**Background**

A university group studies how free-tailed bats avoid obstacles and each other when they leave a cave at dusk. Cameras on the ground see only the edge of the swarm. The group wants a radio-piloted quadrotor, fully netted, that carries a stereo camera into it. One craft is built a year, by a small university workshop that makes field instruments. One person builds it, and there is no money for moulds or dies.

**Goals**

- Carry a 300 g stereo camera, and see the horizon and everything above it clear of the blades.
- Keep bats from the propellers: guard openings of 20 mm a side at most, and blade tips at least 70 mm from the guard in plan.
- Full thrust at least 1.8 times take-off weight, to climb out of a dense stream.
- At least 3.5 minutes of hover, then a warning with time left to land.
- A broken frame member can be replaced with hand tools before the next evening.

**Constraints**

- Camera: base 124 x 26 mm, lenses 15 mm above it, 1/4-20 socket to ISO 1222 at the middle, own cell. It is fitted by hand.
- No more than 1.1 x 1.1 m in plan and 260 mm high, to lie flat in the field vehicle.
- Take-off mass 1.9 kg at most.
- Supply: 11.1 V lithium packs, which the group's chargers serve.
- Landings on uneven, dewy ground at up to 1 m/s. Camera and pack must stay fast at 6 g.
- The rotors stop on command and on loss of radio. All power can be cut by hand from above, with the craft standing.
- Materials and bought parts: 600 US dollars at most, without the camera.

The designer's answer:

## What the swarm asks of the rotors

I expect 1.72 kg at take-off: 1.39 kg of craft, a little wiring and the 0.30 kg camera. My opening estimate for the craft was 1.25 kg. Each rotor then hovers at 1.72 x 9.81 / 4 = 4.2 N.

I choose 12 x 4.5 propellers, which I expect to give 8.2 N each at 5,400 rpm and 0.17 N m. Four give 32.8 N, 1.94 times the weight. Hover needs 4.2 / 8.2 of that torque, 0.087 N m, at about 3,870 rpm (405 rad/s). Shaft power is 4 x 0.087 x 405 = 141 W. With some 70 % efficiency the pack gives 18 A, and 1.55 Ah lasts 5.2 minutes to empty.

A 750 rpm/V outrunner gives 0.0127 N m per ampere. It is rated 0.12 N m steady and 0.18 N m in bursts, so hover is easy and full stick is a burst. The propeller sits directly on the motor, with no reducer. Two ball bearings in the motor carry the shaft.

## Holding a net off four discs

The motors stand on a 400 mm square, which leaves 95 mm between neighbouring tips. The net needs supports well outside the discs.

| Choice | Taken | Alternative | Why it loses |
|---|---|---|---|
| Frame | Two rails and two cross rods, 1 m long: eight tips hold the net | Two crossed arms, four tips | 80 mm of clearance at mid-side needs arms of 2 x 1.414 x 432 = 1,220 mm, beyond metre stock |
| Crossings | Twine and white glue, with a cable tie | Bored aluminium blocks, 20 mm cubes | About 65 g for four, and machining cost |
| Propeller | 12 inch | 10 inch | Some 20 % more hover power; about 3.2 minutes to the warning |
| Camera | On posts over the centre | Ahead of the front rod, 260 mm out | 0.30 x 260 = 78 kg mm needs the 0.137 kg pack 570 mm behind, off the craft |
| Bumpers | Cored foam | Solid foam, same plank | 470 g more: 2.2 kg and a thrust ratio of 1.5 |

## A frame that lands on its rail tips

The craft stands on foam at the rail ends, which holds the rails' axes 50 mm up. At 30 mm the lower diagonal's ties would just touch flat ground in a 1 m/s landing. At 6 g each corner carries 1.72 x 6 x 9.81 / 4 = 25 N. From the middle of the feet to the motor is 220 mm, so the rail sees 5.6 N m. A 10 x 8 mm carbon tube has a section modulus of 58 mm³: 96 MPa, or 192 MPa if uneven ground leaves two corners to carry it all, against 500 MPa or more along such fibres. A 5 mm rod there would see 450 MPa and bend nine times as far. The cross rods carry the side blocks, the net and the ends of one diagonal brace, which bear only 17 mm from the rails, so 5 mm serves.

Two 7.5 mm arrow shafts brace the grid, one under the rails and one over them. The upper one is sprung 5 mm over the cross rods. Between them is a 10 mm gap, which takes the 3 mm carrier and a 3.5 mm tie base on each side.

## Keeping a motor upright on a round tube

A flat plate tied to a tube can roll. A printed pad, grooved for the rail and bonded to it, gives the plate a level seat. The motor's screw heads drop into its pockets and stop the plate turning. Two ties, with four legs at 30 N, hold the plate down. It would tip over the pad's edge, 12 mm from the middle, only at 4 x 30 x 12 = 1.4 N m, against an estimated 0.24 N m from the rotor. Cutting the ties frees the motor.

## Seeing over the blades, and balancing

Three 100 mm posts put the camera's base 55 mm above the blades' highest point and its lenses 70 mm above, with about 75 mm left to the net's roof. The blades' far edge, 400 mm off, then lies about 10° below the horizon; 50 mm posts would leave 3°. From a lens at the camera's end, 62 mm off its middle, that edge is 450 mm off and only 8.8° down. The flight controller is to limit the tilt; the 9° I planned isn't set yet, and has to come down to suit the lenses. In a knock of 6 g the camera's 18 N, 120 mm above the carrier, bends the posts with 2.2 N m: about 45 MPa, where even soft 6063-T5 aluminium yields near 145 MPa. The camera sits 55 mm ahead of centre: 0.30 x 55 = 16.5 kg mm. The pack lies about 135 mm behind: 0.137 x 135 = 18.5 kg mm. All posts stand behind the camera, so fingers reach the 35 mm wheel of its screw.

A bamboo boom between the diagonals carries the pack in a tray, 44 mm above the ground.

## Bumpers and net

The foam plank in stock is firm, at 150 kg/m³. Two 34 mm cores in each block, open at the sole, bring the twelve from 854 to 380 g. The rail bears on the web between the cores: 25 N on some 700 mm² is about 35 kPa, or 70 kPa if two corners carry it all.

Bamboo posts and 1 mm steel wires lift the roof of a 16 mm mesh net. The belly is laced shut. A 160 x 304 mm hatch over the centre has a flap on the outside, which the draught holds down.

## Making one

With no moulds, shapes are cut or bent from stock, or printed. Stock rods, bamboo and twine also keep the bill down.

| Pieces | Material | Process |
|---|---|---|
| Rails, cross rods, diagonals | Carbon fibre | Bought in length |
| Motor plates, carrier, camera plate | Phenolic laminate | Milled flat, drilled |
| Rail pads, battery tray, plug holder | PA12 | Printed |
| Side, end and short blocks | Closed-cell foam | Sawn, pierced, cored on the mill |
| Boom, posts | Bamboo | Sawn; posts notched |
| Net wires | Mild steel S235 | Bent, blackened |
| Camera pad; pack and mount pads | EPDM; foam | Cut by laser |
| Flight controller | FR4 | Etched and soldered |
| Net | Polypropylene | Bought, wrapped and laced |

Motors, speed controllers, propellers, radio, GPS module, pack and plugs are bought.

## Power and leads

At full stick each motor takes 14 A, 56 A in all, through a 60 A XT60 plug. The speed controllers are rated 25 A and strapped to the diagonals; the two on the lower one ride on its shoulder, clear of the ground. Phase leads follow the diagonals to the motors. Signal leads loop over the centre to the flight controller. An alarm on the balance lead sounds at 3.5 V a cell, and the speed controllers' own cut-off is switched off so that no rotor stops alone.

## Building and mending

1. Lash rails and cross rods; bond the pads; tie on the motors.
2. Bind on the lower diagonal, lay in the carrier and boom, then bind on the upper diagonal.
3. Add tray, electronics and camera seat.
4. Push on and tape the blocks; rig posts and wires; fit propellers.
5. Wrap and lace the net with the craft dead.

Before each flight the leads are looked over for chafing, pack and camera go in through the hatch, then the plug, and the flap is shut before the pilot arms. To mend a member, unlace the net, cut the bindings and lash in new stock overnight.

## Check against the brief

| Target | Verdict |
|---|---|
| 300 g camera, fitted by hand | Met: 1/4-20 captive screw |
| Horizon and above clear of blades | Met up to 8.8° of tilt from either end of the camera, so the planned 9° limit must be lowered; missed while a gust tips the craft further than 8.8°; how much wind it can hold against at the lower limit is to be tested |
| Openings 20 mm; tips 70 mm off | Met: 16 mm mesh, with the net about 80 mm off; the short foam blocks inside it stand about 27 mm off |
| Thrust 1.8 times weight | 1.94 by estimate; to be tested |
| 3.5 minutes, then a warning | About 3.8, with one left to land; to be tested |
| Field repair | To be tested; a new rail also needs two pads bonded on |
| 1.1 x 1.1 m, 260 mm high | Met as drawn: 1.0 x 1.0 m, 256 mm |
| 1.9 kg | 1.72 kg by estimate, to be weighed; the thrust target leaves 32.8 / (1.8 x 9.81) - 1.72 = 0.14 kg for the second plug, the leads' sleeves, varnish and coating |
| 11.1 V packs | Met: three cells |
| 1 m/s landing, 6 g | Missed where the ground rises more than 20 mm between the feet; on smoother ground to be tested; the middle should dip 16 of its 36 mm. The hold on camera (18 N) and pack (0.137 x 6 x 9.81 = 8 N) is to be tested too. Dew softens white glue: the lashings need waterproof varnish and the flight controller a coating, neither yet in the model |
| Rotors stop | Set in the flight controller; to be tested |
| Power cut from above | Missed for a safe hand: the plug under the hatch cuts the power once the flap's two rear twist ties are undone, and the alarm, on the balance lead, is unplugged separately; but the plug's nearest corner is about 75 mm from the discs in plan, and the hatch's rear corners lie about 30 mm inside them, so plugging in and cutting both put a hand near live rotors. A second plug, outside the net, must break the pack's lead; its place, mass and voltage drop have to be worked out |
| 600 dollars | Not costed: every part has to be priced before release; stock rods, bamboo, lashings and the absence of moulds serve it |

Trade-offs I accept, but for rough ground and the risk of a short:

- In a 1 m/s landing the lower diagonal's ties keep 36 - 16 = 20 mm off flat ground. Rougher ground would strike them, so the site has to be measured; if the rails must stand higher still, whatever exceeds 260 - 256 = 4 mm must come off the net's posts.
- The camera's 100 mm posts bend eight times as far as 50 mm ones would. Whether the rotors shake the picture is to be tested.
- The camera looks through the mesh, and the front end blocks enter its view from about 22° each side, seen from its middle.
- Full stick leaves only 0.01 N m of burst torque and 4 A at the plug, both by estimate, so its current must be measured.
- There is no fuse, as is usual on such craft, since a blown one would drop it. A short would drop it too, and could start a fire, so no lead may fly with its insulation chafed by the carbon. This stays open until the leads have sleeves where they touch it, which the model lacks.
- Solid 30 kg/m³ foam, if it can be had, would save another 210 g.

The model below still lacks the second plug and the leads' sleeves, which hold up its release for safety, and the varnish and coating against dew. The landing ground, until it is measured, and the parts, until they are priced, hold it up too. Thrust and hover are to be tested with all these additions on board.

design.py (build123d, millimetres) builds the pieces and their assembly, and ends with product, the parts list, where each made piece names the folder of its shop programs. Its other words: bodies: what moves as one, the first standing still; joins: how the copies of a body hold; joints: a tree, each at 0 in the pose drawn; flexible: thin and springy; cables: drawn only; order: each copy with the way it comes from, and how far; show: about six seconds of the product at work; carries: the load of its use; yearly: how many are made in a year; spec: the ratings, loads, sizes and flows of such a product; drives: what moves each axis; tools: tool points with their payload; balances: it walks, flies, swims or balances. Part 1 of 2:

FILE: design.py
from functools import cache
from math import acos, asin, atan, atan2, cos, degrees, hypot, pi, radians, sin, sqrt, tan

from build123d import *


# Grid: the front is +y
ROD_LENGTH = 1000
RAIL_D, RAIL_X = 10, 200
RAIL_BORE = 8
ROD_D, ROD_Y = 5, 250
ARROW_D, ARROW_ANGLE = 7.5, 49
ARROW_BORE = 6.2
UPPER_LENGTH, LOWER_LENGTH, LOWER_SHIFT = 700, 740, 40
TIP_CHAMFER = 0.4
TWINE_D, LASHING_SHOULDER, BINDING_W, BINDING_T = 1.6, 4.8, 4, 1.2
TAIL_WAYS = (45, -45, 45, 135)  # of the corner ties, in the order of the rotors

# Bumpers, sawn from a plank of closed-cell foam
BLOCK_W, BLOCK_T = 80, 40
FOOT_RISE = 20  # with the rails only 30 mm up, the lower diagonal's ties would just touch flat ground in a landing at 1 m/s
SIDE_H, SIDE_HOLE_Z, SIDE_X, SIDE_LEAN = 170, 15, 470, 10  # all four are speared aslant, their tops inboard
END_H, SHORT_H, END_HOLE_Z, END_Y = 160 + FOOT_RISE, 75 + FOOT_RISE, 30 + FOOT_RISE, 440
FOAM_GRIP = 1  # each hole is this much under its rod
# The plank is 150 kg/m3, five times as dense as packing foam, so each block is cored twice from its sole and the twelve weigh 380 g. The rod lies
# in the web between the cores, into which a landing of 6 g presses it with 35 kPa; the cores open downward and hold no rain
CORE_D, CORE_PITCH, CORE_ROOF = 34, 40, 4
TAPE_T, TAPE_COLLAR, TAPE_TAB, TIP_TAPE_L = 0.5, 16, 14, 34
BLOCK_TAILS = ((1, 135), (3, 130))  # the front right and rear left tapes have a cable tie: the corner, and the way of its tail
CORD_D, BAND_LOW_Z, BAND_HIGH_ZS = 2, 67 + FOOT_RISE, (98 + FOOT_RISE, 126 + FOOT_RISE)

# Net and its rigging
MESH, STRAND = 16, 0.15
HATCH_X, HATCH_YS = 5 * MESH, (-11 * MESH, 8 * MESH)  # in the roof, over pack, plug, USB port, camera and its wheel; its flap is a mesh larger all round
TWIST_D, TWIST_TAIL, LACE_D = 0.5, 10, 0.5
POST_D, POST_FOOT, POST_RISE = 5, 12, 205
NOTCH_W, NOTCH_DEPTH = 1.6, 3
WIRE_D, WIRE_BEND, WIRE_CROWN = 1, 2.5, 20
EYE_TURNS, EYE_PITCH = 2, 1.1  # two turns on the rail hold as much as the wire itself

# Cable ties: strap width and thickness; head length, width and height
SMALL_TIE = (2.5, 1, 5, 4.7, 3.6)
MIDDLE_TIE = (3.6, 1.2, 6.4, 6.2, 4.6)
HEAVY_TIE = (4.8, 1.3, 8, 7.9, 5.6)

MOTOR_Y = 200
PLATE_W, PLATE_L, PLATE_T, PLATE_R = 32, 48, 2, 6
MOUNT_NEAR, MOUNT_FAR, MOUNT_SLOT = 16, 19, 3.4  # the 16 x 19 M3 pattern of 22-series outrunners
PLATE_EYE = 7
TIE_SLOT_W, TIE_SLOT_L, PLATE_TIE_Y = 2.4, 6, 17.5
# The plate lies on a hard pad, which is bonded to the rail with its top level: 350 mm2 of epoxy hold 3.5 N m. Two ties at 30 N keep the plate
# down on it to 1.4 N m, where the rotor rolls it with 0.24 N m at most; cutting them frees the motor
RAIL_PAD_W, RAIL_PAD_L, RAIL_PAD_T, RAIL_PAD_ROOF, GLUE_LINE, HEAD_POCKET = 24, 46, 3, 1, 0.1, 6.2

# Outrunner 2215, heights from its mounting face
MOTOR_D, MOTOR_H = 27.8, 29
SHAFT_D, SHAFT_TOP = 3.175, 40
FLANGE_T, TUBE_D, TUBE_TOP, RECESS = 4, 10, 22.5, 2
BEARING_D, BEARING_W, BALL_D, BALLS = 7.938, 3.571, 1.2, 7  # R2-5 ZZ
STATOR_D, STACK, STACK_Z, TEETH, TOOTH_W, END_TURN = 22, 15, 6.5, 12, 1.8, 1.6
POLES, AIR_GAP, MAGNET_ARC = 14, 0.25, 20
CAN_Z, CAN_TOP, CAN_WALL = 4.6, 24.5, 1
VENT_D, VENT_R, CAP_VENTS = 4.6, 9.2, 6
CLIP_GROOVE, CLIP_D, CLIP_T, THRUST_T = 2.3, 6, 0.6, 0.5  # DIN 6799 2.3
LEAD_OUT, LEAD_Z, LEAD_W, LEAD_T = 19, 2.6, 6.6, 2.6
LEAD_WAYS = (-90, 180, 90, 0)  # each motor's leads leave clear of its diagonal

# Adapter and propeller 12 x 4.5
ADAPTER_Z, STUD_D, STUD_TOP = 29.5, 5, 21
PROP_NUT_FLATS, PROP_NUT_H = 8, 4.7  # ISO 4032 M5
COLLET_D, COLLET_H, COLLET_SLIT, COLLET_GRIP = 7, 5, 0.4, 0.02  # the jaws are drawn this much under the shaft
DRIVER_D, DRIVER_H, DRIVER_LIFT = 12, 5, 0.5
HUB_D, HUB_H, WASHER_T = 16, 7, 1
PROP_D, PROP_PITCH = 305, 114
BLADE = [(5, 10, 4.6), (14, 12, 4), (32, 20, 3.2), (55, 26, 2.7), (80, 26, 2.2), (105, 22, 1.8), (128, 17, 1.3), (145, 11, 1), (PROP_D / 2, 5, 0.7)]  # radius, chord, thickness
BLADE_ROOT_ANGLES = (10, 24, 27)
# name, side, end, hand (1 is anticlockwise from above), blade angle
ROTORS = [("front left", -1, 1, 1, 121), ("front right", 1, 1, -1, 68), ("rear right", 1, -1, 1, -28), ("rear left", -1, -1, -1, -32)]

# Centre stack; places are along and across the upper diagonal
CARRIER_W, CARRIER_T, CARRIER_R = 90, 3, 3
TIE_BASE_W, TIE_BASE_H, TIE_BASE_FOOT = 13, 3.5, 1.2  # the bases pack the carrier out to the 10 mm between the diagonals
UPPER_SEATS, LOWER_SEATS, SEAT_TIE_HALF = (-38, 38), (-25, 38), 7  # each diagonal is also tied down on a base at these places along it
STACK_TIE_HALF, STACK_TIE_HOLE = 9.8, 4.6
TIE_HOLE = 3.2
BOARD_W, BOARD_T, BOARD_R, BOARD_AT = 36, 1.6, 2, (-15, -25)
BOARD_PITCH, BOARD_HOLE = 30.5, 3.2  # the 30.5 mm M3 pattern of flight controllers
STANDOFF_FLATS, STANDOFF_H = 5.5, 10  # tapped M3 at both ends, so the controller comes off from above
SCREW_D, SCREW_L, LONG_SCREW_L, CAP_HEAD_D, CAP_HEAD_H = 3, 6, 8, 5.5, 3
PIN_PITCH, PIN_W, PIN_HOLE, OUTPUTS, OUTPUT_Y = 2.54, 0.64, 1, 6, 13.2  # 0.1 inch servo headers
SERVO_PLUG_H, CONTACT_GRIP = 14, 0.04  # each plug's contacts are this much tight
PORT_X, PORT_Y, PORT_W, PORT_T, PORT_H, PORT_FLOOR, PORT_PLUG_H = 14.5, 0, 6, 2.9, 4.3, 1.2, 5  # JST SH, four ways
PORT_PITCH, PORT_WIRE_D = 1, 0.8  # JST SH; its contacts take 28 AWG with insulation up to this size
RECEIVER, RECEIVER_AT = (28, 20, 7), (-30, 25.6)  # it lies between the camera posts
AERIAL_D, AERIAL_ROOTS = 1.2, (5, -3)
AERIAL_WAYS = [[(44, 5, 20), (36, -44, 66), (22, -120, 12)], [(42, -3, 18), (6, -34, 30), (-36, -72, 12)]]  # from the receiver
GPS_W, GPS_H, GPS_AT = 25, 6.5, (25, 27)
MOUNT_PAD_W, PAD_T, PAD_R = 20, 1, 1

# Camera seat, at the front of the carrier, square to the craft. The base of a camera 124 wide and 26 deep lies 55 mm above the blades' highest point
# and 38 mm from their discs in plan; lenses 15 mm up look out 70 mm over them. There it balances the pack to within 4 mm
CAMERA_Y, CAMERA_DEPTH, LENS_Z = 55, 26, 15
CAMERA_POST_H, CAMERA_POST_THREAD = 100, 8
# All three posts stand behind the camera, so the screw's wheel hangs free for finger and thumb
CAMERA_POST_X, CAMERA_POST_BACK, CAMERA_STAY_BACK = 18, 16, 36
CAMERA_PLATE_T, CAMERA_PLATE_R = 3, 6
CAMERA_PAD_W, CAMERA_PAD_L, CAMERA_PAD_T, CAMERA_PAD_R, CAMERA_PAD_EYE = 44, 22, 1.5, 4, 12
TRIPOD_D, TRIPOD_PITCH, TRIPOD_REACH, TRIPOD_NECK_D = 6.35, 1.27, 4.5, 4.5  # the 1/4-20 tripod screw of ISO 1222
WHEEL_D, WHEEL_T, WHEEL_FLUTES, FLUTE_D, WHEEL_COLLAR_D, WHEEL_COLLAR_H = 35, 7, 24, 2.4, 14, 7

# Power
ESC_L, ESC_W, ESC_H, ESC_R, SLEEVE_T = 48, 24, 8.5, 2.5, 0.4
ESC_ALONG = (-124, 92, 98, -108)  # along their diagonals, in the order of the rotors
ESC_ROLL = 145  # from hanging, on the lower diagonal: there they ride on its far shoulder, clear of the ground in a landing
STRAP_W, STRAP_T, BATTERY_STRAP_W = 12, 1.5, 16
BOOM_D, BOOM_LENGTH, BOOM_OVERHANG = 8, 354, 57
BOOM_ON_LOWER, BOOM_ON_UPPER = -157, 140
BATTERY, BATTERY_R = (72, 36, 22), 3
BATTERY_ALONG = 142  # from the lower diagonal
# The pack lies behind the boom in a tray, 44 mm above the feet. The middle of the frame dips 9 mm in a landing at 0.5 m/s and 16 mm at 1 m/s,
# and the lower diagonal's ties, the lowest there, then keep 20 mm off flat ground. The tray's stub is tied under the upper diagonal, so it cannot roll round the boom
TRAY_WALL, TRAY_RIM, TRAY_END, TRAY_TIE_X, TRAY_ON_UPPER, STUB_PAST = 2, 9, 4, 26, 165, 10
# Packs vary and swell: the pocket takes one 5 mm longer and 3 mm wider than this. The strap draws any of them down onto a foam pad,
# whose grip holds it between the walls
PACK_END_ROOM, PACK_SIDE_ROOM, TRAY_LEAD_IN, PACK_PAD_T, PACK_PAD_GAP = 3, 2, 1, 2, 0.5
PRINT_PLAY = 0.2
ALARM, ALARM_R, ALARM_PIN_L, SOUND_HOLE = (22, 24, 9), 2, 4, 2.5  # on the pack, under its strap
BALANCE_PLUG, BALANCE_PITCH, BALANCE_OUT = (7.5, 12.3, 5.7), 2.5, -10  # JST XH, four ways
XT60_W, XT60_T, XT60_L, XT60_PITCH, XT60_PIN, XT60_KEY = 15.6, 8, 16, 7.2, 3.5, 1.5  # XT60; its chamfered side is minus
EAR_SPAN, EAR_T, EAR_PITCH, EAR_HOLE = 27, 4, 21, 2.7  # of the panel type, XT60E-M
PLUG_OUT, PLUG_SLEEVE_D, PLUG_SLEEVE_L = 54, 6.4, 6  # toward the carrier's rear corner
HOLDER_W, HOLDER_LIP, HOLDER_BACK, HOLDER_FLOOR, HOLDER_R = 31, 2.5, 13, 1.5, 3
HOLDER_SCREW_AT, TAPPING_D, TAPPING_L, TAPPING_PILOT = (11.5, 9), 2.9, 9.5, 2.3
BULLET_D, BULLET_L, BULLET_SPREAD = 4.6, 22, 50  # 3.5 mm bullet plugs in their sleeves
BULLET_ALONG = (-176, 200, 200, -210)

# Heights and places that follow
RAIL_Z = STRAND + END_HOLE_Z
ROD_Z = RAIL_Z + (RAIL_D + ROD_D) / 2
ARROW_OFF = (RAIL_D + ARROW_D) / 2
TO_RAIL, TO_ROD = RAIL_X / cos(radians(ARROW_ANGLE)), ROD_Y / sin(radians(ARROW_ANGLE))
ARROW_BOW = TO_ROD**2 / (2 * ROD_D)  # radius of the upper diagonal, sprung over the cross rods
PLATE_Z = RAIL_Z + RAIL_D / 2 + RAIL_PAD_ROOF
MOTOR_Z = PLATE_Z + PLATE_T
PROP_Z = ADAPTER_Z + DRIVER_LIFT + DRIVER_H
CORES = [(s * CORE_PITCH / 2, 0) for s in (-1, 1)]
POST_OFF = (RAIL_D + POST_D) / 2
POST_LEAN = degrees(atan(POST_OFF / (POST_RISE - NOTCH_DEPTH)))
EYE_R, EYE_L = (RAIL_D + WIRE_D) / 2, EYE_TURNS * EYE_PITCH
WIRE_Y = END_Y + BLOCK_T / 2 + WIRE_D / 2
WIRE_KNEE = END_H - END_HOLE_Z + WIRE_D / 2
WIRE_TOP = POST_RISE - NOTCH_DEPTH + 1.1
PLATE_TIE_X = (RAIL_D + TIE_SLOT_W) / 2
POCKET_L, POCKET_W = BATTERY[0] + 2 * PACK_END_ROOM, BATTERY[1] + 2 * PACK_SIDE_ROOM
PACK_PAD = (POCKET_L - 2 * PACK_PAD_GAP, POCKET_W - 2 * PACK_PAD_GAP, PACK_PAD_T)
PACK_Y, PACK_Z = -(BOOM_D + POCKET_W) / 2 - TRAY_WALL, (BATTERY[2] - BOOM_D) / 2 + PACK_PAD_T  # from the boom's axis
BOARD_HOLES = [(i * BOARD_PITCH / 2, j * BOARD_PITCH / 2) for i in (-1, 1) for j in (-1, 1)]
OUTPUT_XS = [(k - (OUTPUTS - 1) / 2) * PIN_PITCH for k in range(OUTPUTS)]
PIN_YS = (-PIN_PITCH, 0, PIN_PITCH)
UP = (Align.CENTER, Align.CENTER, Align.MIN)


def polar(r, angle, x=0, y=0):
    return (x + r * cos(radians(angle)), y + r * sin(radians(angle)))


def on_carrier(x, y):
    """A place of the craft, along and across the upper diagonal."""
    return polar(hypot(x, y), degrees(atan2(y, x)) + ARROW_ANGLE)


STACK_TIE_HOLES = [on_carrier(0, s * (STACK_TIE_HALF + MIDDLE_TIE[1] / 2)) for s in (-1, 1)]
CARRIER_SCREWS = [(BOARD_AT[0] + x, BOARD_AT[1] + y) for x, y in BOARD_HOLES]
# along each diagonal, its angle on the carrier, and whether it lies over (1) or under it
SEATS = [(along, 0, 1) for along in UPPER_SEATS] + [(along, 2 * ARROW_ANGLE, -1) for along in LOWER_SEATS]
SEAT_TIE_HOLES = [polar(s * (SEAT_TIE_HALF + SMALL_TIE[1]), angle + 90, *polar(along, angle)) for along, angle, _ in SEATS for s in (-1, 1)]
CAMERA_PLATE_HOLES = [(-CAMERA_POST_X, -CAMERA_POST_BACK), (0, -CAMERA_STAY_BACK), (CAMERA_POST_X, -CAMERA_POST_BACK)]  # from the camera screw
CAMERA_PLATE_CORNERS = [(x, y, CAMERA_PLATE_R) for x, y in CAMERA_PLATE_HOLES + [(s * CAMERA_POST_X, CAMERA_DEPTH / 2 - CAMERA_PLATE_R) for s in (1, -1)]]
CAMERA_POSTS = [on_carrier(x, CAMERA_Y + y) for x, y in CAMERA_PLATE_HOLES]
HOLDER_PILOTS = [(s * HOLDER_SCREW_AT[0], HOLDER_SCREW_AT[1]) for s in (-1, 1)]
HOLDER_SCREWS = [polar(x, 45, *polar(PLUG_OUT - y, -45)) for x, y in HOLDER_PILOTS]


# ---------------------------------------------------------------- shared shapes


def turned(profile):
    with BuildPart() as part:
        with BuildSketch(Plane.XZ):
            Polygon(*profile, align=None)
        revolve(axis=Axis.Z)
    return part.part


def stick(d, length, bore=0, lead_in=0):
    """A round length along x, about its middle."""
    with BuildPart() as part:
        with BuildSketch(Plane.YZ):
            Circle(d / 2)
            if bore:
                Circle(bore / 2, mode=Mode.SUBTRACT)
        extrude(amount=length / 2, both=True)
        if lead_in:
            chamfer(part.edges().filter_by(GeomType.CIRCLE).group_by(SortBy.RADIUS)[-1], lead_in)
    return part.part


def taut(circles, grow):
    """The outline of a band pulled round circles (x, y, r), which are listed anticlockwise."""
    pairs = list(zip(circles, circles[1:] + circles[:1]))
    normals = [degrees(atan2(b[1] - a[1], b[0] - a[0]) - acos((a[2] - b[2]) / hypot(b[0] - a[0], b[1] - a[1]))) for a, b in pairs]
    with BuildSketch() as outline:
        with BuildLine():
            for k, (a, b) in enumerate(pairs):
                CenterArc(a[:2], a[2] + grow, normals[k - 1], (normals[k] - normals[k - 1]) % 360)
                Line(polar(a[2] + grow, normals[k], *a[:2]), polar(b[2] + grow, normals[k], *b[:2]))
        make_face()
    return outline.sketch


def band(circles, width, thick):
    """A closed band round the y axis."""
    outer, inner = taut(circles, thick), taut(circles, 0)
    with BuildPart() as part:
        with BuildSketch(Plane.XZ):
            add(outer)
            add(inner, mode=Mode.SUBTRACT)
        extrude(amount=width / 2, both=True)
    return part.part


def crossing(low_d, high_d, skew, width):
    """What a band of that width meets round two rods, one lying on the other, each askew to its axis."""
    low, high = (width / 2 * tan(radians(skew)) + d / 2 * (1 / cos(radians(skew)) - 1) for d in (low_d, high_d))
    rise = (low_d + high_d) / 2
    return [(-low, 0, low_d / 2), (low, 0, low_d / 2), (high, rise, high_d / 2), (-high, rise, high_d / 2)]


def cable_tie(size, circles, seat, angle, tail=0):
    """A tie drawn round the circles. Its head sits on the seat-th of them and points along angle."""
    width, thick, head_l, head_w, head_h = size
    x, z, r = circles[seat]
    x, z = polar(r, angle, x, z)
    head = Plane((x, 0, z), x_dir=(0, 1, 0), z_dir=(cos(radians(angle)), 0, sin(radians(angle))))
    strap = band(circles, width, thick)
    with BuildPart() as part:
        add(strap)
        with BuildSketch(head.offset(thick / 4)):
            RectangleRounded(head_w, head_l, thick)
        extrude(amount=head_h - thick / 4)
        if tail:
            with BuildSketch(head.offset(head_h)):
                Rectangle(width, thick)
            extrude(amount=tail)
    return part.part


# ---------------------------------------------------------------- frame


def make_rail():
    return stick(RAIL_D, ROD_LENGTH, RAIL_BORE, TIP_CHAMFER)


def make_cross_rod():
    return stick(ROD_D, ROD_LENGTH, lead_in=TIP_CHAMFER)


def make_lower_diagonal():
    return stick(ARROW_D, LOWER_LENGTH, ARROW_BORE)


def make_upper_diagonal():
    """A straight shaft, drawn as it lies sprung over the cross rods."""
    half = degrees(UPPER_LENGTH / 2 / ARROW_BOW)
    with BuildPart() as part:
        with BuildLine(Plane.XZ) as axis:
            CenterArc((0, ARROW_BOW), ARROW_BOW, -90 - half, 2 * half)
        with BuildSketch(Plane(axis.line @ 0, x_dir=(0, 1, 0), z_dir=axis.line % 0)):
            Circle(ARROW_D / 2)
            Circle(ARROW_BORE / 2, mode=Mode.SUBTRACT)
        sweep(path=axis.line)
    return part.part


def make_lashing():
    """A square lashing: under the rail (along y), over the thin rod that lies across it. Its many glued turns are drawn as one"""
    x, y, z = (RAIL_D + TWINE_D) / 2, (ROD_D + TWINE_D) / 2, (RAIL_D + ROD_D) / 2
    with BuildPart() as part:
        with BuildLine() as cord:
            for s in (-1, 1):
                ThreePointArc((-x, s * y, 0), (0, s * y, -x), (x, s * y, 0))
                ThreePointArc((s * x, -y, z), (s * x, 0, z + y), (s * x, y, z))
                Line((s * x, -y, 0), (s * x, -y, z))
                Line((s * x, y, 0), (s * x, y, z))
        path = cord.wire()
        with BuildSketch(Plane(path @ 0, z_dir=path % 0)):
            Circle(TWINE_D / 2)
        sweep(path=path)
    return part.part


def over_lashing(size):
    """What a tie meets that runs cornerwise over a lashing."""
    reach = RAIL_D / sqrt(2) + size[0] / 2
    low, high, rise = RAIL_D / 2 + TWINE_D, (ROD_D + TWINE_D) / 2, (RAIL_D + ROD_D) / 2
    return [(low - reach, 0, low), (reach - low, 0, low), (LASHING_SHOULDER, rise, high), (-LASHING_SHOULDER, rise, high)]


def make_corner_tie():
    return cable_tie(HEAVY_TIE, over_lashing(HEAVY_TIE), 1, 10, 65)


def make_left_post_tie():
    return cable_tie(MIDDLE_TIE, over_lashing(MIDDLE_TIE), 1, -35, 45)


def make_right_post_tie():
    return cable_tie(MIDDLE_TIE, over_lashing(MIDDLE_TIE), 1, -85, 48)


def make_upper_binding():  # glued turns of twine, drawn as a band
    return band(crossing(ROD_D, ARROW_D, ARROW_ANGLE / 2, BINDING_W), BINDING_W, BINDING_T)


def make_lower_binding():  # likewise
    return band(crossing(ARROW_D, RAIL_D, (90 - ARROW_ANGLE) / 2, BINDING_W), BINDING_W, BINDING_T)


# ---------------------------------------------------------------- bumpers, rigging and net


def foam_block(height, hole_z, rod_d, lean=0):
    """It stands on its sole with y outboard, is cored from below, and is pierced for its rod."""
    with BuildPart() as part:
        with BuildSketch():
            Rectangle(BLOCK_W, BLOCK_T)
        extrude(amount=height)
        with BuildSketch():
            with Locations(*CORES):
                Circle(CORE_D / 2)
        extrude(amount=height - CORE_ROOF, mode=Mode.SUBTRACT)
        with Locations(Pos(0, 0, hole_z) * Rot(90 - lean, 0, 0)):
            Hole((rod_d - FOAM_GRIP) / 2)
    return part.part


def make_side_block():
    return foam_block(SIDE_H, SIDE_HOLE_Z, ROD_D, SIDE_LEAN)


def make_end_block():
    return foam_block(END_H, END_HOLE_Z, RAIL_D)


def make_short_block():
    return foam_block(SHORT_H, END_HOLE_Z, RAIL_D)


def block_tape(patch, rod_d, lean=0, tab=0):
    """A patch on the block's inner face, gathered into a collar round the rod, toward -y. Its two ends may be pinched into a tab under the rod."""
    face, r = Plane.XZ.rotated((lean, 0, 0)), rod_d / 2
    with BuildPart() as part:
        with BuildSketch():
            Polygon((0, r), (0, -TAPE_COLLAR), (r + 1, -TAPE_COLLAR), (r + 2.5, -TAPE_COLLAR / 2), (r + 7, r), align=None)
        revolve(axis=Axis.Y)
        if tab:
            with BuildSketch(Plane.YZ):
                with Locations((1 - TAPE_COLLAR, 0)):
                    RectangleRounded(TAPE_COLLAR + tab, tab, 3, align=(Align.MIN, Align.MAX))
            extrude(amount=TAPE_T, both=True)
        split(bisect_by=face)
        with BuildSketch(face) as flag:
            Polygon(*patch, align=None)
            fillet(flag.vertices(), 3)
        extrude(amount=TAPE_T)
        with Locations(Plane.XZ):
            Hole(r + 0.02)
    return part.part


def make_side_tape():
    return block_tape([(-22, -13), (22, -13), (22, 28), (-22, 28)], ROD_D, SIDE_LEAN, TAPE_TAB)


def make_end_tape():
    return block_tape([(-10, -13), (10, -13), (29, 8), (31, 27), (-31, 27), (-29, 8)], RAIL_D)


def make_block_tie():
    """Round the rail, against the tape's collar."""
    return cable_tie(SMALL_TIE, [(0.01, 0, RAIL_D / 2), (-0.01, 0, RAIL_D / 2)], 0, 0, 50)


def make_tip_tape():
    """Wound on the rail's tip, it keeps the wire's eye and the blocks from coming off."""
    return ring(RAIL_D + 0.04, RAIL_D + 2 * TAPE_T, TIP_TAPE_L)


def block_band(depth):
    """Cord round an end block and over the net wire; its z points inboard from the wire. The knot is left out"""
    x, r = BLOCK_W / 2 - 1, 1
    near, far = WIRE_D / 2 + r, depth + WIRE_D / 2 - r
    path = Plane.XZ * taut([(0, 0, WIRE_D / 2), (x, near, r), (x, far, r), (-x, far, r), (-x, near, r)], CORD_D / 2).wire()
    with BuildPart() as part:
        with BuildSketch(Plane(path @ 0, z_dir=path % 0)):
            Circle(CORD_D / 2)
        sweep(path=path)
    return part.part


def make_high_band():
    return block_band(BLOCK_T)


def make_low_band():
    return block_band(2 * BLOCK_T)


def make_post():
    with BuildPart() as part:
        with BuildSketch(Plane.XY.offset(-POST_FOOT)):
            Circle(POST_D / 2)
        extrude(amount=POST_FOOT + POST_RISE)
        with BuildSketch(Plane.XY.offset(POST_RISE)):
            Rectangle(NOTCH_W, 2 * POST_D)
        extrude(amount=-NOTCH_DEPTH, mode=Mode.SUBTRACT)
    return part.part


NECK_ANGLE = degrees(asin(WIRE_BEND / (EYE_R + WIRE_BEND)))
NECK_Z = (EYE_R + WIRE_BEND) * cos(radians(NECK_ANGLE))
WIRE_SLOPE = degrees(atan2(WIRE_TOP - WIRE_KNEE, WIRE_Y))


def make_net_wire():
    """An eye round each rail tip, up the end block, and over the post; the rail lies along y."""
    knee, crown = WIRE_BEND * tan(radians(90 - WIRE_SLOPE) / 2), WIRE_CROWN * tan(radians(WIRE_SLOPE))
    x, z = polar(EYE_R, 90 - NECK_ANGLE)
    coil = Helix(EYE_PITCH, EYE_L, EYE_R)
    with BuildPart() as part:
        with BuildLine() as run:
            for s in (-1, 1):
                add(Plane((0, s * WIRE_Y, 0), x_dir=(s * x, 0, z), z_dir=(0, s, 0)) * coil)
                neck, top = (0, s * WIRE_Y, NECK_Z), (0, s * WIRE_Y, WIRE_KNEE - knee)
                TangentArc(neck, (s * x, s * WIRE_Y, z), tangent=(0, 0, -1))
                Line(neck, top)
                low, high = ((0, s * y, z) for y, z in (polar(knee, 180 - WIRE_SLOPE, WIRE_Y, WIRE_KNEE), polar(crown, -WIRE_SLOPE, 0, WIRE_TOP)))
                TangentArc(top, low, tangent=(0, 0, 1))
                Line(low, high)
            TangentArc(high, (0, -high[1], high[2]), tangent=Vector(high) - Vector(low))
        path = run.wire()
        with BuildSketch(Plane(path @ 0, z_dir=path % 0)):
            Circle(WIRE_D / 2)
        sweep(path=path)
    return part.part


@cache
def net_bag():
    """The room inside the net, in the craft's own frame."""
    side = Pos(SIDE_X, ROD_Y + BLOCK_W / 2, ROD_Z) * Rot(0, -SIDE_LEAN, 0)
    corners = [tuple((side * Pos(i * BLOCK_T / 2, 0, z - SIDE_HOLE_Z)).position) for i in (-1, 1) for z in (0, SIDE_H)]
    corners += [(RAIL_X + BLOCK_W / 2, WIRE_Y + 2, STRAND + z) for z in (0, END_H + 1.5)]
    corners += [(RAIL_X + POST_D / 2, POST_D / 2, RAIL_Z + POST_RISE + 0.3)]
    with BuildPart() as bag:
        ConvexPolyhedron([(i * x, j * y, z) for x, y, z in corners for i in (-1, 1) for j in (-1, 1)])
    return bag.part


def strand(plane, layer, margin, mode):
    """A strand round the bag, on so many layers of net; mode cuts out or keeps what lies over the hatch and its margin."""
    with BuildPart() as part:
        with BuildSketch(plane):
            inner = plane.to_local_coords(net_bag().intersect(Face.make_rect(3 * ROD_LENGTH, 3 * ROD_LENGTH, plane))[0])
            offset(inner, (layer + 1) * STRAND, kind=Kind.INTERSECTION)
            if layer:
                offset(inner, layer * STRAND, kind=Kind.INTERSECTION, mode=Mode.SUBTRACT)
            else:
                add(inner, mode=Mode.SUBTRACT)
        extrude(amount=STRAND / 2, both=True)
        with Locations((0, sum(HATCH_YS) / 2, END_H)):
            Box(2 * (HATCH_X + margin), HATCH_YS[1] - HATCH_YS[0] + 2 * margin, POST_RISE, align=UP, mode=mode)
    return part.solid()


def make_net():
    """Bird netting drawn over the blocks and posts; the rod tips stand out through its meshes."""
    across, along = int((SIDE_X + BLOCK_T / 2) / MESH), int(WIRE_Y / MESH)
    planes = [Plane.YZ.offset(k * MESH) for k in range(-across, across + 1)]
    planes += [Plane.XZ.offset(k * MESH) for k in range(-along, along + 1)]
    planes += [Plane.XY.offset(RAIL_Z - EYE_R - (WIRE_D + STRAND) / 2 + k * MESH) for k in range(-2, int(END_H / MESH) - 2)]
    return Compound([strand(plane, 0, -STRAND / 2, Mode.SUBTRACT) for plane in planes])


FLAP_X, FLAP_YS = HATCH_X + MESH, (HATCH_YS[0] - MESH, HATCH_YS[1] + MESH)


def make_net_flap():
    """It lies on the outside of the roof, so the rotors' draught holds it shut and cannot draw it in."""
    planes = [Plane.YZ.offset(x) for x in range(-FLAP_X, FLAP_X + 1, MESH)] + [Plane.XZ.offset(-y) for y in range(FLAP_YS[0], FLAP_YS[1] + 1, MESH)]
    return Compound([strand(plane, 1, MESH + STRAND / 2, Mode.INTERSECT) for plane in planes])


def on_roof(x, y):
    return net_bag().find_intersection_points(Axis((x, y, END_H), (0, 0, 1)))[-1][0] + (0, 0, STRAND)


def make_flap_tie():
    """A twist tie round a strand of the flap and one of the net, which lie along x. The front pair is the hinge; the rear pair is undone by hand."""
    eye = 1.5 * STRAND
    with BuildPart() as part:
        with BuildSketch(Plane.YZ):
            Circle(eye + TWIST_D)
            Rectangle(2 * TWIST_D, TWIST_TAIL, align=(Align.CENTER, Align.MIN))
            Circle(eye, mode=Mode.SUBTRACT)
        extrude(amount=TWIST_D / 2, both=True)
    return part.part


def make_net_lace():
    """It closes the seam along the belly for good; its turns are drawn straight"""
    return stick(LACE_D, 2 * END_Y)


# ---------------------------------------------------------------- motor mount


def mount_slots(screw_slot):
    """Slots at the motor's four screws, and for the two ties."""
    with BuildSketch() as slots:
        with PolarLocations((MOUNT_NEAR + MOUNT_FAR) / 4, 4, 45):
            SlotCenterToCenter((MOUNT_FAR - MOUNT_NEAR) / 2, screw_slot)
        with GridLocations(2 * PLATE_TIE_X, 2 * PLATE_TIE_Y, 2, 2):
            SlotOverall(TIE_SLOT_L, TIE_SLOT_W, rotation=90)
    return slots.sketch


def make_motor_plate():
    slots = mount_slots(MOUNT_SLOT)
    with BuildPart() as part:
        with BuildSketch():
            RectangleRounded(PLATE_W, PLATE_L, PLATE_R)
            add(slots, mode=Mode.SUBTRACT)
        extrude(amount=PLATE_T)
        with Locations((0, 0, PLATE_T)):
            Hole(PLATE_EYE / 2)
    return part.part


def make_rail_pad():
    """Flat on top and grooved for the rail. The motor's screw heads sit in its slots, and key the plate against creeping and turning."""
    slots = mount_slots(HEAD_POCKET)
    with BuildPart() as part:
        with BuildSketch():
            RectangleRounded(RAIL_PAD_W, RAIL_PAD_L, PLATE_R / 2)
            add(slots, mode=Mode.SUBTRACT)
        extrude(amount=RAIL_PAD_T)
        with Locations(Pos(0, 0, RAIL_PAD_T - RAIL_PAD_ROOF - RAIL_D / 2) * Rot(90, 0, 0)):
            Hole(RAIL_D / 2 + GLUE_LINE)
    return part.part


def plate_tie(tail):
    r = 0.1
    x, z = RAIL_D / 2 - r, MOTOR_Z - RAIL_Z - r
    return cable_tie(MIDDLE_TIE, [(0, 0, RAIL_D / 2), (x, z, r), (-x, z, r)], 0, -5, tail)


def make_outer_plate_tie():
    return plate_tie(45)


def make_inner_plate_tie():
    return plate_tie(0)


# ---------------------------------------------------------------- motor, a bought unit; its leads leave toward +x

MOUNT_HOLES = [polar((MOUNT_NEAR, MOUNT_FAR)[k % 2] / 2, 45 + 90 * k) for k in range(4)]
BEARING_ZS = (RECESS, TUBE_TOP - BEARING_W)
BALL_R = (SHAFT_D + BEARING_D) / 4
YOKE_R, SHOE_R = TUBE_D / 2 + 1.3, STATOR_D / 2 - 0.8
CAN_R = MOTOR_D / 2 - CAN_WALL


def make_motor_base():
    seat, waist, rim, tube = BEARING_D / 2, BEARING_D / 2 - 0.6, MOTOR_D / 2, TUBE_D / 2
    body = turned([(seat + 0.5, 0), (rim - 2, 0), (rim, 2), (rim, FLANGE_T), (tube + 1, FLANGE_T), (tube + 1, STACK_Z), (tube, STACK_Z), (tube, TUBE_TOP), (seat, TUBE_TOP),
                   (seat, BEARING_ZS[1]), (waist, BEARING_ZS[1]), (waist, RECESS + BEARING_W), (seat, RECESS + BEARING_W), (seat, RECESS), (seat + 0.5, RECESS)])
    with BuildPart() as part:
        add(body)
        with Locations((0, 0, FLANGE_T)):
            with Locations(*MOUNT_HOLES):
                Hole(1.5)  # M3
            with PolarLocations(VENT_R, 4):
                Hole(VENT_D / 2)
        with Locations((VENT_R, 0, LEAD_Z - LEAD_T / 2)):
            Box(rim, LEAD_W, FLANGE_T, align=(Align.MIN, Align.CENTER, Align.MIN), mode=Mode.SUBTRACT)
    return part.part


def make_motor_stator():
    with BuildPart() as part:
        with BuildSketch(Plane.XY.offset(STACK_Z)):
            Circle(STATOR_D / 2)
            Circle(SHOE_R, mode=Mode.SUBTRACT)
            with PolarLocations(SHOE_R, TEETH, 180 / TEETH):
                Rectangle(3, 1.2, mode=Mode.SUBTRACT)  # slot mouths
            with PolarLocations((YOKE_R + SHOE_R) / 2, TEETH):
                Rectangle(SHOE_R - YOKE_R + 0.6, TOOTH_W)
            Circle(YOKE_R)
            Circle(TUBE_D / 2, mode=Mode.SUBTRACT)
        extrude(amount=STACK)
    return part.part


def make_motor_winding():
    inner, outer, spread = YOKE_R + 0.1, SHOE_R - 0.4, tan(pi / TEETH) - 0.015
    with BuildPart() as coil:
        for r in (inner, outer):
            with BuildSketch(Plane((r, 0, STACK_Z + STACK / 2), x_dir=(0, 1, 0), z_dir=(1, 0, 0))):
                RectangleRounded(2 * r * spread, STACK + 2 * END_TURN, 1.3)
        loft(ruled=True)
        with Locations((0, 0, STACK_Z)):
            Box(STATOR_D, TOOTH_W, STACK, align=UP, mode=Mode.SUBTRACT)
    with BuildPart() as part:
        with PolarLocations(0, TEETH):
            add(coil.part)
        with BuildSketch(Plane.XY.offset(STACK_Z - END_TURN + 0.3)):  # the wire's runs from coil to coil
            Circle(inner + 0.7)
            Circle(inner - 0.3, mode=Mode.SUBTRACT)
        extrude(amount=0.9)
    return part.part


def make_motor_leads():
    with BuildPart() as part:
        with BuildSketch(Plane((VENT_R, 0, LEAD_Z), x_dir=(0, 1, 0), z_dir=(1, 0, 0))):
            SlotOverall(LEAD_W, LEAD_T)
        extrude(amount=LEAD_OUT - VENT_R)
        with BuildSketch(Plane.XY.offset(LEAD_Z)):
            with Locations((VENT_R, 0)):
                Circle(1.1)
        extrude(amount=STACK_Z - END_TURN - LEAD_Z)
    return part.part


def make_bearing_outer():
    lip, race = SHAFT_D / 2 + 0.8, BALL_R + BALL_D / 2 + 0.05
    return turned([(lip, 0), (BEARING_D / 2, 0), (BEARING_D / 2, BEARING_W), (lip, BEARING_W), (lip, BEARING_W - 0.3), (race, BEARING_W - 0.3), (race, 0.3), (lip, 0.3)])


def make_bearing_inner():
    with BuildPart() as part:
        with BuildSketch():
            Circle(SHAFT_D / 2 + 0.75)
            Circle(SHAFT_D / 2, mode=Mode.SUBTRACT)
        extrude(amount=BEARING_W)
        with Locations((0, 0, BEARING_W / 2)):
            with PolarLocations(BALL_R, BALLS, 10):
                Sphere(BALL_D / 2)
    return part.part


def make_motor_can():
    return turned([(CAN_R, CAN_Z), (MOTOR_D / 2, CAN_Z), (MOTOR_D / 2, CAN_TOP), (CAN_R, CAN_TOP)])


def make_motor_magnets():
    with BuildPart() as magnet:
        with BuildSketch(Plane.XZ):
            with Locations((STATOR_D / 2 + AIR_GAP, STACK_Z)):
                Rectangle(CAN_R - STATOR_D / 2 - AIR_GAP, STACK, align=Align.MIN)
        revolve(axis=Axis.Z, revolution_arc=MAGNET_ARC)
    with BuildPart() as part:
        with PolarLocations(0, POLES):
            add(magnet.part)
    return part.part


def make_motor_cap():
    bore, rim, spigot = SHAFT_D / 2, MOTOR_D / 2, CAN_TOP - 1.2
    body = turned([(bore, TUBE_TOP), (bore + 0.7, TUBE_TOP), (bore + 0.7, spigot), (4.5, spigot), (5.5, MOTOR_H - 2.8), (CAN_R - 1, CAN_TOP - 0.3), (CAN_R - 1, spigot), (CAN_R, spigot),
                   (CAN_R, CAN_TOP), (rim, CAN_TOP), (rim, CAN_TOP + 0.8), (6, MOTOR_H - 1), (4.5, MOTOR_H - 1), (4.5, MOTOR_H), (bore, MOTOR_H)])
    with BuildPart() as part:
        add(body)
        with Locations((0, 0, MOTOR_H)):
            with PolarLocations(VENT_R, CAP_VENTS):
                Hole(VENT_D / 2)
    return part.part


def make_motor_shaft():
    r, groove, z = SHAFT_D / 2, CLIP_GROOVE / 2, RECESS - THRUST_T
    return turned([(0, 0.3), (r, 0.3), (r, z - CLIP_T), (groove, z - CLIP_T), (groove, z), (r, z), (r, SHAFT_TOP - 0.3), (r - 0.3, SHAFT_TOP), (0, SHAFT_TOP)])


def make_thrust_washer():
    r = SHAFT_D / 2
    return turned([(r, RECESS - THRUST_T), (r + 0.7, RECESS - THRUST_T), (r + 0.7, RECESS), (r, RECESS)])


def make_shaft_clip():
    with BuildPart() as part:
        with BuildSketch(Plane.XY.offset(RECESS - THRUST_T - CLIP_T)):
            Circle(CLIP_D / 2)
            Circle(CLIP_GROOVE / 2, mode=Mode.SUBTRACT)
            Polygon((0, 0), (CLIP_D, -4), (CLIP_D, 4), align=None, mode=Mode.SUBTRACT)
        extrude(amount=CLIP_T)
    return part.part


# ---------------------------------------------------------------- adapter and propeller


def make_collet():
    r, stud, deep = (SHAFT_D - COLLET_GRIP) / 2, STUD_D / 2, SHAFT_TOP - ADAPTER_Z
    body = turned([(r, 0), (COLLET_D / 2, 0), (stud, COLLET_H), (stud, STUD_TOP - 0.5), (stud - 0.5, STUD_TOP), (0, STUD_TOP), (0, deep), (r, deep)])
    with BuildPart() as part:
        add(body)
        with PolarLocations(0, 2, angular_range=180):
            Box(2 * COLLET_D, COLLET_SLIT, COLLET_H + 2, align=UP, mode=Mode.SUBTRACT)
    return part.part


def make_prop_driver():
    mouth, top = COLLET_D / 2 - (COLLET_D - STUD_D) / 2 * DRIVER_LIFT / COLLET_H, DRIVER_LIFT + DRIVER_H
    return turned([(mouth, DRIVER_LIFT), (DRIVER_D / 2 - 1.5, DRIVER_LIFT), (DRIVER_D / 2, 3), (DRIVER_D / 2, top), (STUD_D / 2 + 0.1, top), (STUD_D / 2 + 0.1, COLLET_H - 0.5)])


def propeller(hand):
    """Two twisted blades along x; hand 1 turns anticlockwise."""
    with BuildPart() as blade:
        for k, (r, chord, thick) in enumerate(BLADE):
            twist = BLADE_ROOT_ANGLES[k] if k < len(BLADE_ROOT_ANGLES) else degrees(atan(PROP_PITCH / (2 * pi * r)))
            aerofoil = [(-0.55, 0.05), (-0.25, 0.36), (0.1, 0.55), (0.36, 0.36), (0.45, -0.05), (0.36, -0.38), (0.1, -0.45), (-0.25, -0.32), (-0.55, -0.12)]
            points = [(hand * u, v) for u, v in (polar(hypot(a * chord, b * thick), degrees(atan2(b * thick, a * chord)) + twist) for a, b in aerofoil)]
            with BuildSketch(Plane((r, 0, HUB_H / 2), x_dir=(0, 1, 0), z_dir=(1, 0, 0))):
                with BuildLine():
                    Spline(*points[:5])
                    Spline(*points[4:])
                    Line(points[-1], points[0])
                make_face()
        loft()
    with BuildPart() as part:
        Cylinder(HUB_D / 2, HUB_H, align=UP)
        with PolarLocations(0, 2):
            add(blade.part)
        with Locations((0, 0, HUB_H)):
            Hole(STUD_D / 2 + 0.05)
    return part.part


def make_anticlockwise_propeller():
    return propeller(1)


def make_clockwise_propeller():
    return propeller(-1)


# ---------------------------------------------------------------- fasteners


def socket_screw(length, head, top, key=2):
    """M3, with a hexagon socket; each is set with medium thread-locker."""
    r = SCREW_D / 2
    body = turned([(0, -length), (r - 0.35, -length), (r, 0.35 - length), *head, (0, top)])
    with BuildPart() as part:
        add(body)
        with BuildSketch(Plane.XY.offset(top)):
            RegularPolygon(key / 2, 6, major_radius=False)
        extrude(amount=-0.55 * key, mode=Mode.SUBTRACT)
    return part.part


BUTTON_HEAD = [(SCREW_D / 2, 0), (2.85, 0), (2.85, 0.3), (2.4, 1), (1.3, 1.65)]


def make_screw():  # ISO 7380 M3 x 6
    return socket_screw(SCREW_L, BUTTON_HEAD, 1.65)


def make_long_screw():  # ISO 7380 M3 x 8
    return socket_screw(LONG_SCREW_L, BUTTON_HEAD, 1.65)


def make_cap_screw():  # ISO 4762 M3 x 8
    r = CAP_HEAD_D / 2
    return socket_screw(LONG_SCREW_L, [(SCREW_D / 2, 0), (r, 0), (r, CAP_HEAD_H - 0.3), (r - 0.3, CAP_HEAD_H)], CAP_HEAD_H, 2.5)


def make_tapping_screw():
    r = TAPPING_D / 2
    body = turned([(0, -TAPPING_L), (0.3, -TAPPING_L), (r, 2.3 - TAPPING_L), (r, 0), (2.75, 0), (2.75, 1.4), (1.8, 2.4), (0, 2.4)])
    with BuildPart() as part:
        add(body)
        with BuildSketch(Plane.XY.offset(2.4)):
            with PolarLocations(0, 2, angular_range=180):
                Rectangle(3, 0.7)
        extrude(amount=-1.5, mode=Mode.SUBTRACT)
    return part.part


def nut(d, flats, height):
    """A tapped hexagon with turned corners."""
    r, edge = flats / 2, flats / 16
    blank = turned([(d / 2, 0), (r, 0), (r * 1.2, edge), (r * 1.2, height - edge), (r, height), (d / 2, height)])
    with BuildPart() as part:
        with BuildSketch():
            RegularPolygon(r, 6, major_radius=False)
        extrude(amount=height)
        add(blank, mode=Mode.INTERSECT)
    return part.part


def ring(bore, outside, height):
    return turned([(bore / 2, 0), (outside / 2, 0), (outside / 2, height), (bore / 2, height)])


def make_prop_nut():
    """A plain M5 nut, which runs down by hand and does not turn the slack collet. Drawn to 1.5 N m, the collet holds 0.8 N m;
    medium thread-locker keeps the nut on either hand of rotor."""
    return nut(STUD_D, PROP_NUT_FLATS, PROP_NUT_H)


def make_prop_washer():
    return ring(5.3, 10, WASHER_T)


def standoff(height, thread):
    with BuildPart() as part:
        Cylinder(0.59 * STANDOFF_FLATS, height, align=UP)
        chamfer(part.edges().filter_by(GeomType.CIRCLE), 0.08 * STANDOFF_FLATS)  # turned ends, which cut the hexagon's corners
        with BuildSketch():
            RegularPolygon(STANDOFF_FLATS / 2, 6, major_radius=False, rotation=30)
        extrude(amount=height, mode=Mode.INTERSECT)
        with Locations(Pos(0, 0, height), Rot(180, 0, 0)):
            Hole(SCREW_D / 2, thread)  # M3
    return part.part


def make_standoff():
    return standoff(STANDOFF_H, STANDOFF_H / 2)


def make_camera_post():
    return standoff(CAMERA_POST_H, CAMERA_POST_THREAD)


# ---------------------------------------------------------------- centre stack


def make_carrier():
    with BuildPart() as part:
        with BuildSketch():
            RectangleRounded(CARRIER_W, CARRIER_W, CARRIER_R)
        extrude(amount=CARRIER_T)
        with Locations((0, 0, CARRIER_T)):
            with Locations(*CARRIER_SCREWS, *CAMERA_POSTS, *HOLDER_SCREWS):
                Hole(BOARD_HOLE / 2)
            with Locations(*SEAT_TIE_HOLES):
                Hole(TIE_HOLE / 2)
            with Locations(*STACK_TIE_HOLES):
                Hole(STACK_TIE_HOLE / 2)
    return part.part


def make_tie_base():
    with BuildPart() as part:
        with BuildSketch():
            RectangleRounded(TIE_BASE_W, TIE_BASE_W, 1.5)
        extrude(amount=TIE_BASE_FOOT)
        with BuildSketch():
            RectangleRounded(TIE_BASE_W - 4, TIE_BASE_W - 4, 1)
        extrude(amount=TIE_BASE_H)
        with Locations((0, 0, TIE_BASE_FOOT)):
            with PolarLocations(0, 2, angular_range=180):
                Box(TIE_BASE_W, 4, 1.5, align=UP, mode=Mode.SUBTRACT)
    return part.part


def make_stack_tie():
    """Round both diagonals and through the carrier."""
    x, _, r = crossing(ARROW_D, ARROW_D, ARROW_ANGLE, MIDDLE_TIE[0])[1]
    waist = STACK_TIE_HALF - 1
    return cable_tie(MIDDLE_TIE, [(-x, -ARROW_OFF, r), (x, -ARROW_OFF, r), (waist, 0, 1), (x, ARROW_OFF, r), (-x, ARROW_OFF, r), (-waist, 0, 1)], 3, 90, 30)


def seat_tie(seat, angle, tail=0):
    """Round a diagonal, down each side of its base and through the carrier, whose face is z = 0."""
    r = 0.1
    x, shaft = SEAT_TIE_HALF - r, (0, TIE_BASE_H + ARROW_D / 2 + 0.03, ARROW_D / 2)
    return cable_tie(SMALL_TIE, [shaft, (-x, 0, r), (-x, r - CARRIER_T, r), (x, r - CARRIER_T, r), (x, 0, r)], seat, angle, tail)


def make_seat_tie():
    return seat_tie(0, 25)


def make_front_seat_tie():
    """Its head lies on top of the carrier, and its tail is left standing."""
    return seat_tie(3, -90, 40)


def make_camera_plate():
    """The heads of its two front screws stand above the pad, and square the camera's back to the craft."""
    outline = taut(CAMERA_PLATE_CORNERS, 0)
    with BuildPart() as part:
        with BuildSketch():
            add(outline)
        extrude(amount=CAMERA_PLATE_T)
        with Locations((0, 0, CAMERA_PLATE_T)):
            Hole(TRIPOD_D / 2)  # 1/4-20, which only keeps the screw captive
            with Locations(*CAMERA_PLATE_HOLES):
                Hole(BOARD_HOLE / 2)
    return part.part


def make_camera_pad():
    """Self-adhesive rubber. 0.6 N m on the wheel draws the camera onto it with 470 N; it then holds 3 N m against swivelling, and keeps the screw tight."""
    with BuildPart() as part:
        with BuildSketch():
            RectangleRounded(CAMERA_PAD_W, CAMERA_PAD_L, CAMERA_PAD_R)
            Circle(CAMERA_PAD_EYE / 2, mode=Mode.SUBTRACT)
        extrude(amount=CAMERA_PAD_T)
    return part.part


TRIPOD_NECK_L = CAMERA_PLATE_T + CAMERA_PAD_T

TRIPOD_L = TRIPOD_NECK_L + TRIPOD_REACH


def make_camera_screw():
    """Drawn parked in the plate's thread, so that the camera can be set down flat. Turned on up, its neck runs free in the plate and its collar
    draws the camera down; the collar keeps the wheel far enough under the plate for a finger."""
    r, neck, collar = TRIPOD_D / 2, TRIPOD_NECK_D / 2, WHEEL_COLLAR_D / 2
    stud = turned([(0, -WHEEL_COLLAR_H), (collar, -WHEEL_COLLAR_H), (collar, 0), (neck, 0), (neck, TRIPOD_NECK_L), (r, TRIPOD_NECK_L),
                   (r, TRIPOD_L - 0.5), (r - 0.5, TRIPOD_L), (0, TRIPOD_L)])
    with BuildPart() as part:
        with BuildSketch(Plane.XY.offset(-WHEEL_COLLAR_H)):
            Circle(WHEEL_D / 2)
            with PolarLocations(WHEEL_D / 2, WHEEL_FLUTES):
                Circle(FLUTE_D / 2, mode=Mode.SUBTRACT)
        extrude(amount=-WHEEL_T)
        add(stud)
    return part.part


def foam_pad(width, length, thick):
    with BuildPart() as part:
        with BuildSketch():
            RectangleRounded(width, length, PAD_R)
        extrude(amount=thick)
    return part.part


def make_mount_pad():
    """Foam tape that sticks on both faces."""
    return foam_pad(MOUNT_PAD_W, MOUNT_PAD_W, PAD_T)


def make_flight_controller():
    with BuildPart() as part:
        with BuildSketch():
            RectangleRounded(BOARD_W, BOARD_W, BOARD_R)
        extrude(amount=BOARD_T)
        with Locations((0, 0, BOARD_T)):
            with Locations(*BOARD_HOLES):
                Hole(BOARD_HOLE / 2)
            with Locations(*[(x, OUTPUT_Y + y) for x in OUTPUT_XS for y in PIN_YS]):
                Hole(PIN_HOLE / 2)
    return part.part


def make_servo_header():
    with BuildPart() as part:
        Box(OUTPUTS * PIN_PITCH, 3 * PIN_PITCH, PIN_PITCH, align=UP)
        with Locations(*[(x, y, -3) for x in OUTPUT_XS for y in PIN_YS]):
            Box(PIN_W, PIN_W, 3 + PIN_PITCH + 6, align=UP)
    return part.part


def make_servo_plug():
    with BuildPart() as part:
        Box(PIN_PITCH - 0.04, 3 * PIN_PITCH + 0.2, SERVO_PLUG_H, align=UP)
        chamfer(part.edges().filter_by(Axis.Z).group_by(Axis.X)[-1], 0.6)  # the key
        with Locations(*[(0, y, 0) for y in PIN_YS]):
            Box(PIN_W - CONTACT_GRIP, PIN_W - CONTACT_GRIP, SERVO_PLUG_H / 2, align=UP, mode=Mode.SUBTRACT)
    return part.part


def make_port_socket():
    with BuildPart() as part:
        Box(PORT_T, PORT_W, PORT_H, align=UP)
        with Locations((0, 0, PORT_FLOOR)):
            Box(PORT_T - 1, PORT_W - 1, PORT_H, align=UP, mode=Mode.SUBTRACT)
    return part.part


def make_port_plug():
    with BuildPart() as part:
        Box(PORT_T - 1 + CONTACT_GRIP, PORT_W - 1, PORT_PLUG_H, align=UP)
        with Locations((0, 0, PORT_H - PORT_FLOOR)):
            Box(PORT_T - 0.1, PORT_W + 1, PORT_PLUG_H - PORT_H + PORT_FLOOR, align=UP)
    return part.part


def make_receiver():
    with BuildPart() as part:
        with BuildSketch():
            RectangleRounded(*RECEIVER[:2], 2)
        extrude(amount=RECEIVER[2])
        chamfer(part.edges().group_by(Axis.Z)[-1], 0.8)
    return part.part


def aerial(k):
    x, y, z = RECEIVER[0] / 2, AERIAL_ROOTS[k], RECEIVER[2] / 2
    with BuildPart() as part:
        with BuildLine() as whip:
            Bezier((x, y, z), (x + 10, y, z), *AERIAL_WAYS[k])
        with BuildSketch(Plane(whip.line @ 0, z_dir=whip.line % 0)):
            Circle(AERIAL_D / 2)
        sweep(path=whip.line)
    return part.part


def make_long_aerial():
    return aerial(0)


def make_short_aerial():
    return aerial(1)


def make_gps_module():
    with BuildPart() as part:
        with BuildSketch():
            RectangleRounded(GPS_W, GPS_W, 1)
        extrude(amount=GPS_H - 3)  # board and screening can
        with BuildSketch():
            RectangleRounded(GPS_W - 7, GPS_W - 7, 2)
        extrude(amount=GPS_H)  # patch aerial
    return part.part


# ---------------------------------------------------------------- power; a speed controller lies along x with its supply end at -x

ESC_FLOOR = SLEEVE_T + 1


def make_esc_sleeve():
    with BuildPart() as part:
        with BuildSketch(Plane((0, 0, ESC_H / 2), x_dir=(0, 1, 0), z_dir=(1, 0, 0))):
            RectangleRounded(ESC_W, ESC_H, ESC_R)
            RectangleRounded(ESC_W - 2 * SLEEVE_T, ESC_H - 2 * SLEEVE_T, ESC_R - SLEEVE_T, mode=Mode.SUBTRACT)
        extrude(amount=ESC_L / 2, both=True)
    return part.part


def make_esc_board():
    top = ESC_FLOOR + 1.6
    with BuildPart() as part:
        with Locations((0, 0, ESC_FLOOR)):
            Box(ESC_L, ESC_W - 2, 1.6, align=UP)
        with Locations((-4, 0, SLEEVE_T)):
            Box(7, 7, 1, align=UP)  # processor
        with Locations((10, 0, top)):
            with GridLocations(8, 6.6, 2, 3):
                Box(6, 5, 1.7, align=UP)  # six transistors
        with Locations((-3, 0, top)):
            with GridLocations(1, 9, 1, 2):
                Box(6, 6.5, 1.7, align=UP)  # 5 V regulators
        with Locations((-14, 0, top + 2.4)):
            Cylinder(2.5, 11, rotation=(90, 0, 0))  # capacitor
        with Locations(*[(ESC_L / 2 - 2, y, top) for y in (-5, 0, 5)], *[(2 - ESC_L / 2, y, top) for y in (-8, 8)]):
            Box(4, 3.4, 2.8, align=UP)  # phase and supply joints
        with Locations((2 - ESC_L / 2, 0, top)):
            Box(4, 5, 2.8, align=UP)  # signal joints
    return part.part


def make_esc_heat_plate():
    z = ESC_FLOOR + 1.6 + 1.7
    with BuildPart() as part:
        with Locations((6, 0, z)):
            Box(25, ESC_W - 5, 1, align=UP)
            with GridLocations(1, 4.4, 1, 5):
                Box(25, 1.2, ESC_H - SLEEVE_T - z, align=UP)
    return part.part


def make_esc_strap():
    """Hook-and-loop tape round a diagonal and the speed controller that lies against it."""
    r = ESC_R
    x, top, bottom = ESC_W / 2 - r, -ARROW_D / 2 - r, -ARROW_D / 2 - ESC_H + r
    return band([(0, 0, ARROW_D / 2), (-x, top, r), (-x, bottom, r), (x, bottom, r), (x, top, r)], STRAP_W, STRAP_T)


TRAY_BACK, TRAY_LOW = PACK_Y - POCKET_W / 2 - TRAY_WALL, -BOOM_D / 2 - TRAY_WALL


def make_battery_strap():
    """Round the boom, the alarm, the pack and the tray."""
    r, top = 0.1, PACK_Z + BATTERY[2] / 2
    alarm = [(PACK_Y + s * (ALARM[1] / 2 - ALARM_R), top + ALARM[2] - ALARM_R, ALARM_R) for s in (1, -1)]
    pack = (PACK_Y - BATTERY[1] / 2 + BATTERY_R, top - BATTERY_R, BATTERY_R)
    tray = [(TRAY_BACK + r, TRAY_RIM - BOOM_D / 2, r), (TRAY_BACK + r, TRAY_LOW + r, r), (BOOM_D / 2 - r, TRAY_LOW + r, r)]
    return band([(0, 0, BOOM_D / 2), *alarm, pack, *tray], BATTERY_STRAP_W, STRAP_T)


def make_tray_tie():
    r = 0.1
    return cable_tie(SMALL_TIE, [(0, 0, BOOM_D / 2), (r - BOOM_D / 2, TRAY_LOW + r, r), (BOOM_D / 2 - r, TRAY_LOW + r, r)], 0, 0)


BULLETS = [polar((ARROW_D + BULLET_D) / 2, k * BULLET_SPREAD - 90) for k in (-1, 0, 1)]


def make_phase_plug():
    return stick(BULLET_D, BULLET_L, lead_in=0.6)


def make_phase_tie():
    return cable_tie(SMALL_TIE, [(0, 0, ARROW_D / 2), *((y, z, BULLET_D / 2) for y, z in BULLETS)], 3, 0)


def make_boom():
    return stick(BOOM_D, BOOM_LENGTH)


def make_battery():
    with BuildPart() as part:
        with BuildSketch(Plane.YZ):
            RectangleRounded(*BATTERY[1:], BATTERY_R)
        extrude(amount=BATTERY[0] / 2, both=True)
        fillet(part.faces().filter_by(Axis.X).edges(), BATTERY_R - 1)
    return part.part


def make_harness_plug():
    """Panel XT60 with pins. Its mouth faces -y, plus is the square side at +x, and the harness is soldered into the sleeves behind."""
    with BuildPart() as part:
        Box(XT60_W, XT60_L, XT60_T)
        chamfer(part.edges().filter_by(Axis.Y).group_by(Axis.X)[0], XT60_KEY)
        with BuildSketch(Plane.XZ):
            RectangleRounded(EAR_SPAN, XT60_T, 1)
            with GridLocations(EAR_PITCH, 1, 2, 1):
                Circle(EAR_HOLE / 2, mode=Mode.SUBTRACT)
        extrude(amount=EAR_T)
        with BuildSketch(Plane.XZ.offset(XT60_L / 2)):
            RectangleRounded(XT60_W - 2.4, XT60_T - 2.4, 1.5)
            with GridLocations(XT60_PITCH, 1, 2, 1):
                Circle(XT60_PIN / 2, mode=Mode.SUBTRACT)
        extrude(amount=-XT60_L / 2, mode=Mode.SUBTRACT)
        with BuildSketch(Plane.XZ.offset(-XT60_L / 2)):
            with GridLocations(XT60_PITCH, 1, 2, 1):
                Circle(PLUG_SLEEVE_D / 2)
        extrude(amount=-PLUG_SLEEVE_L)
    return part.part
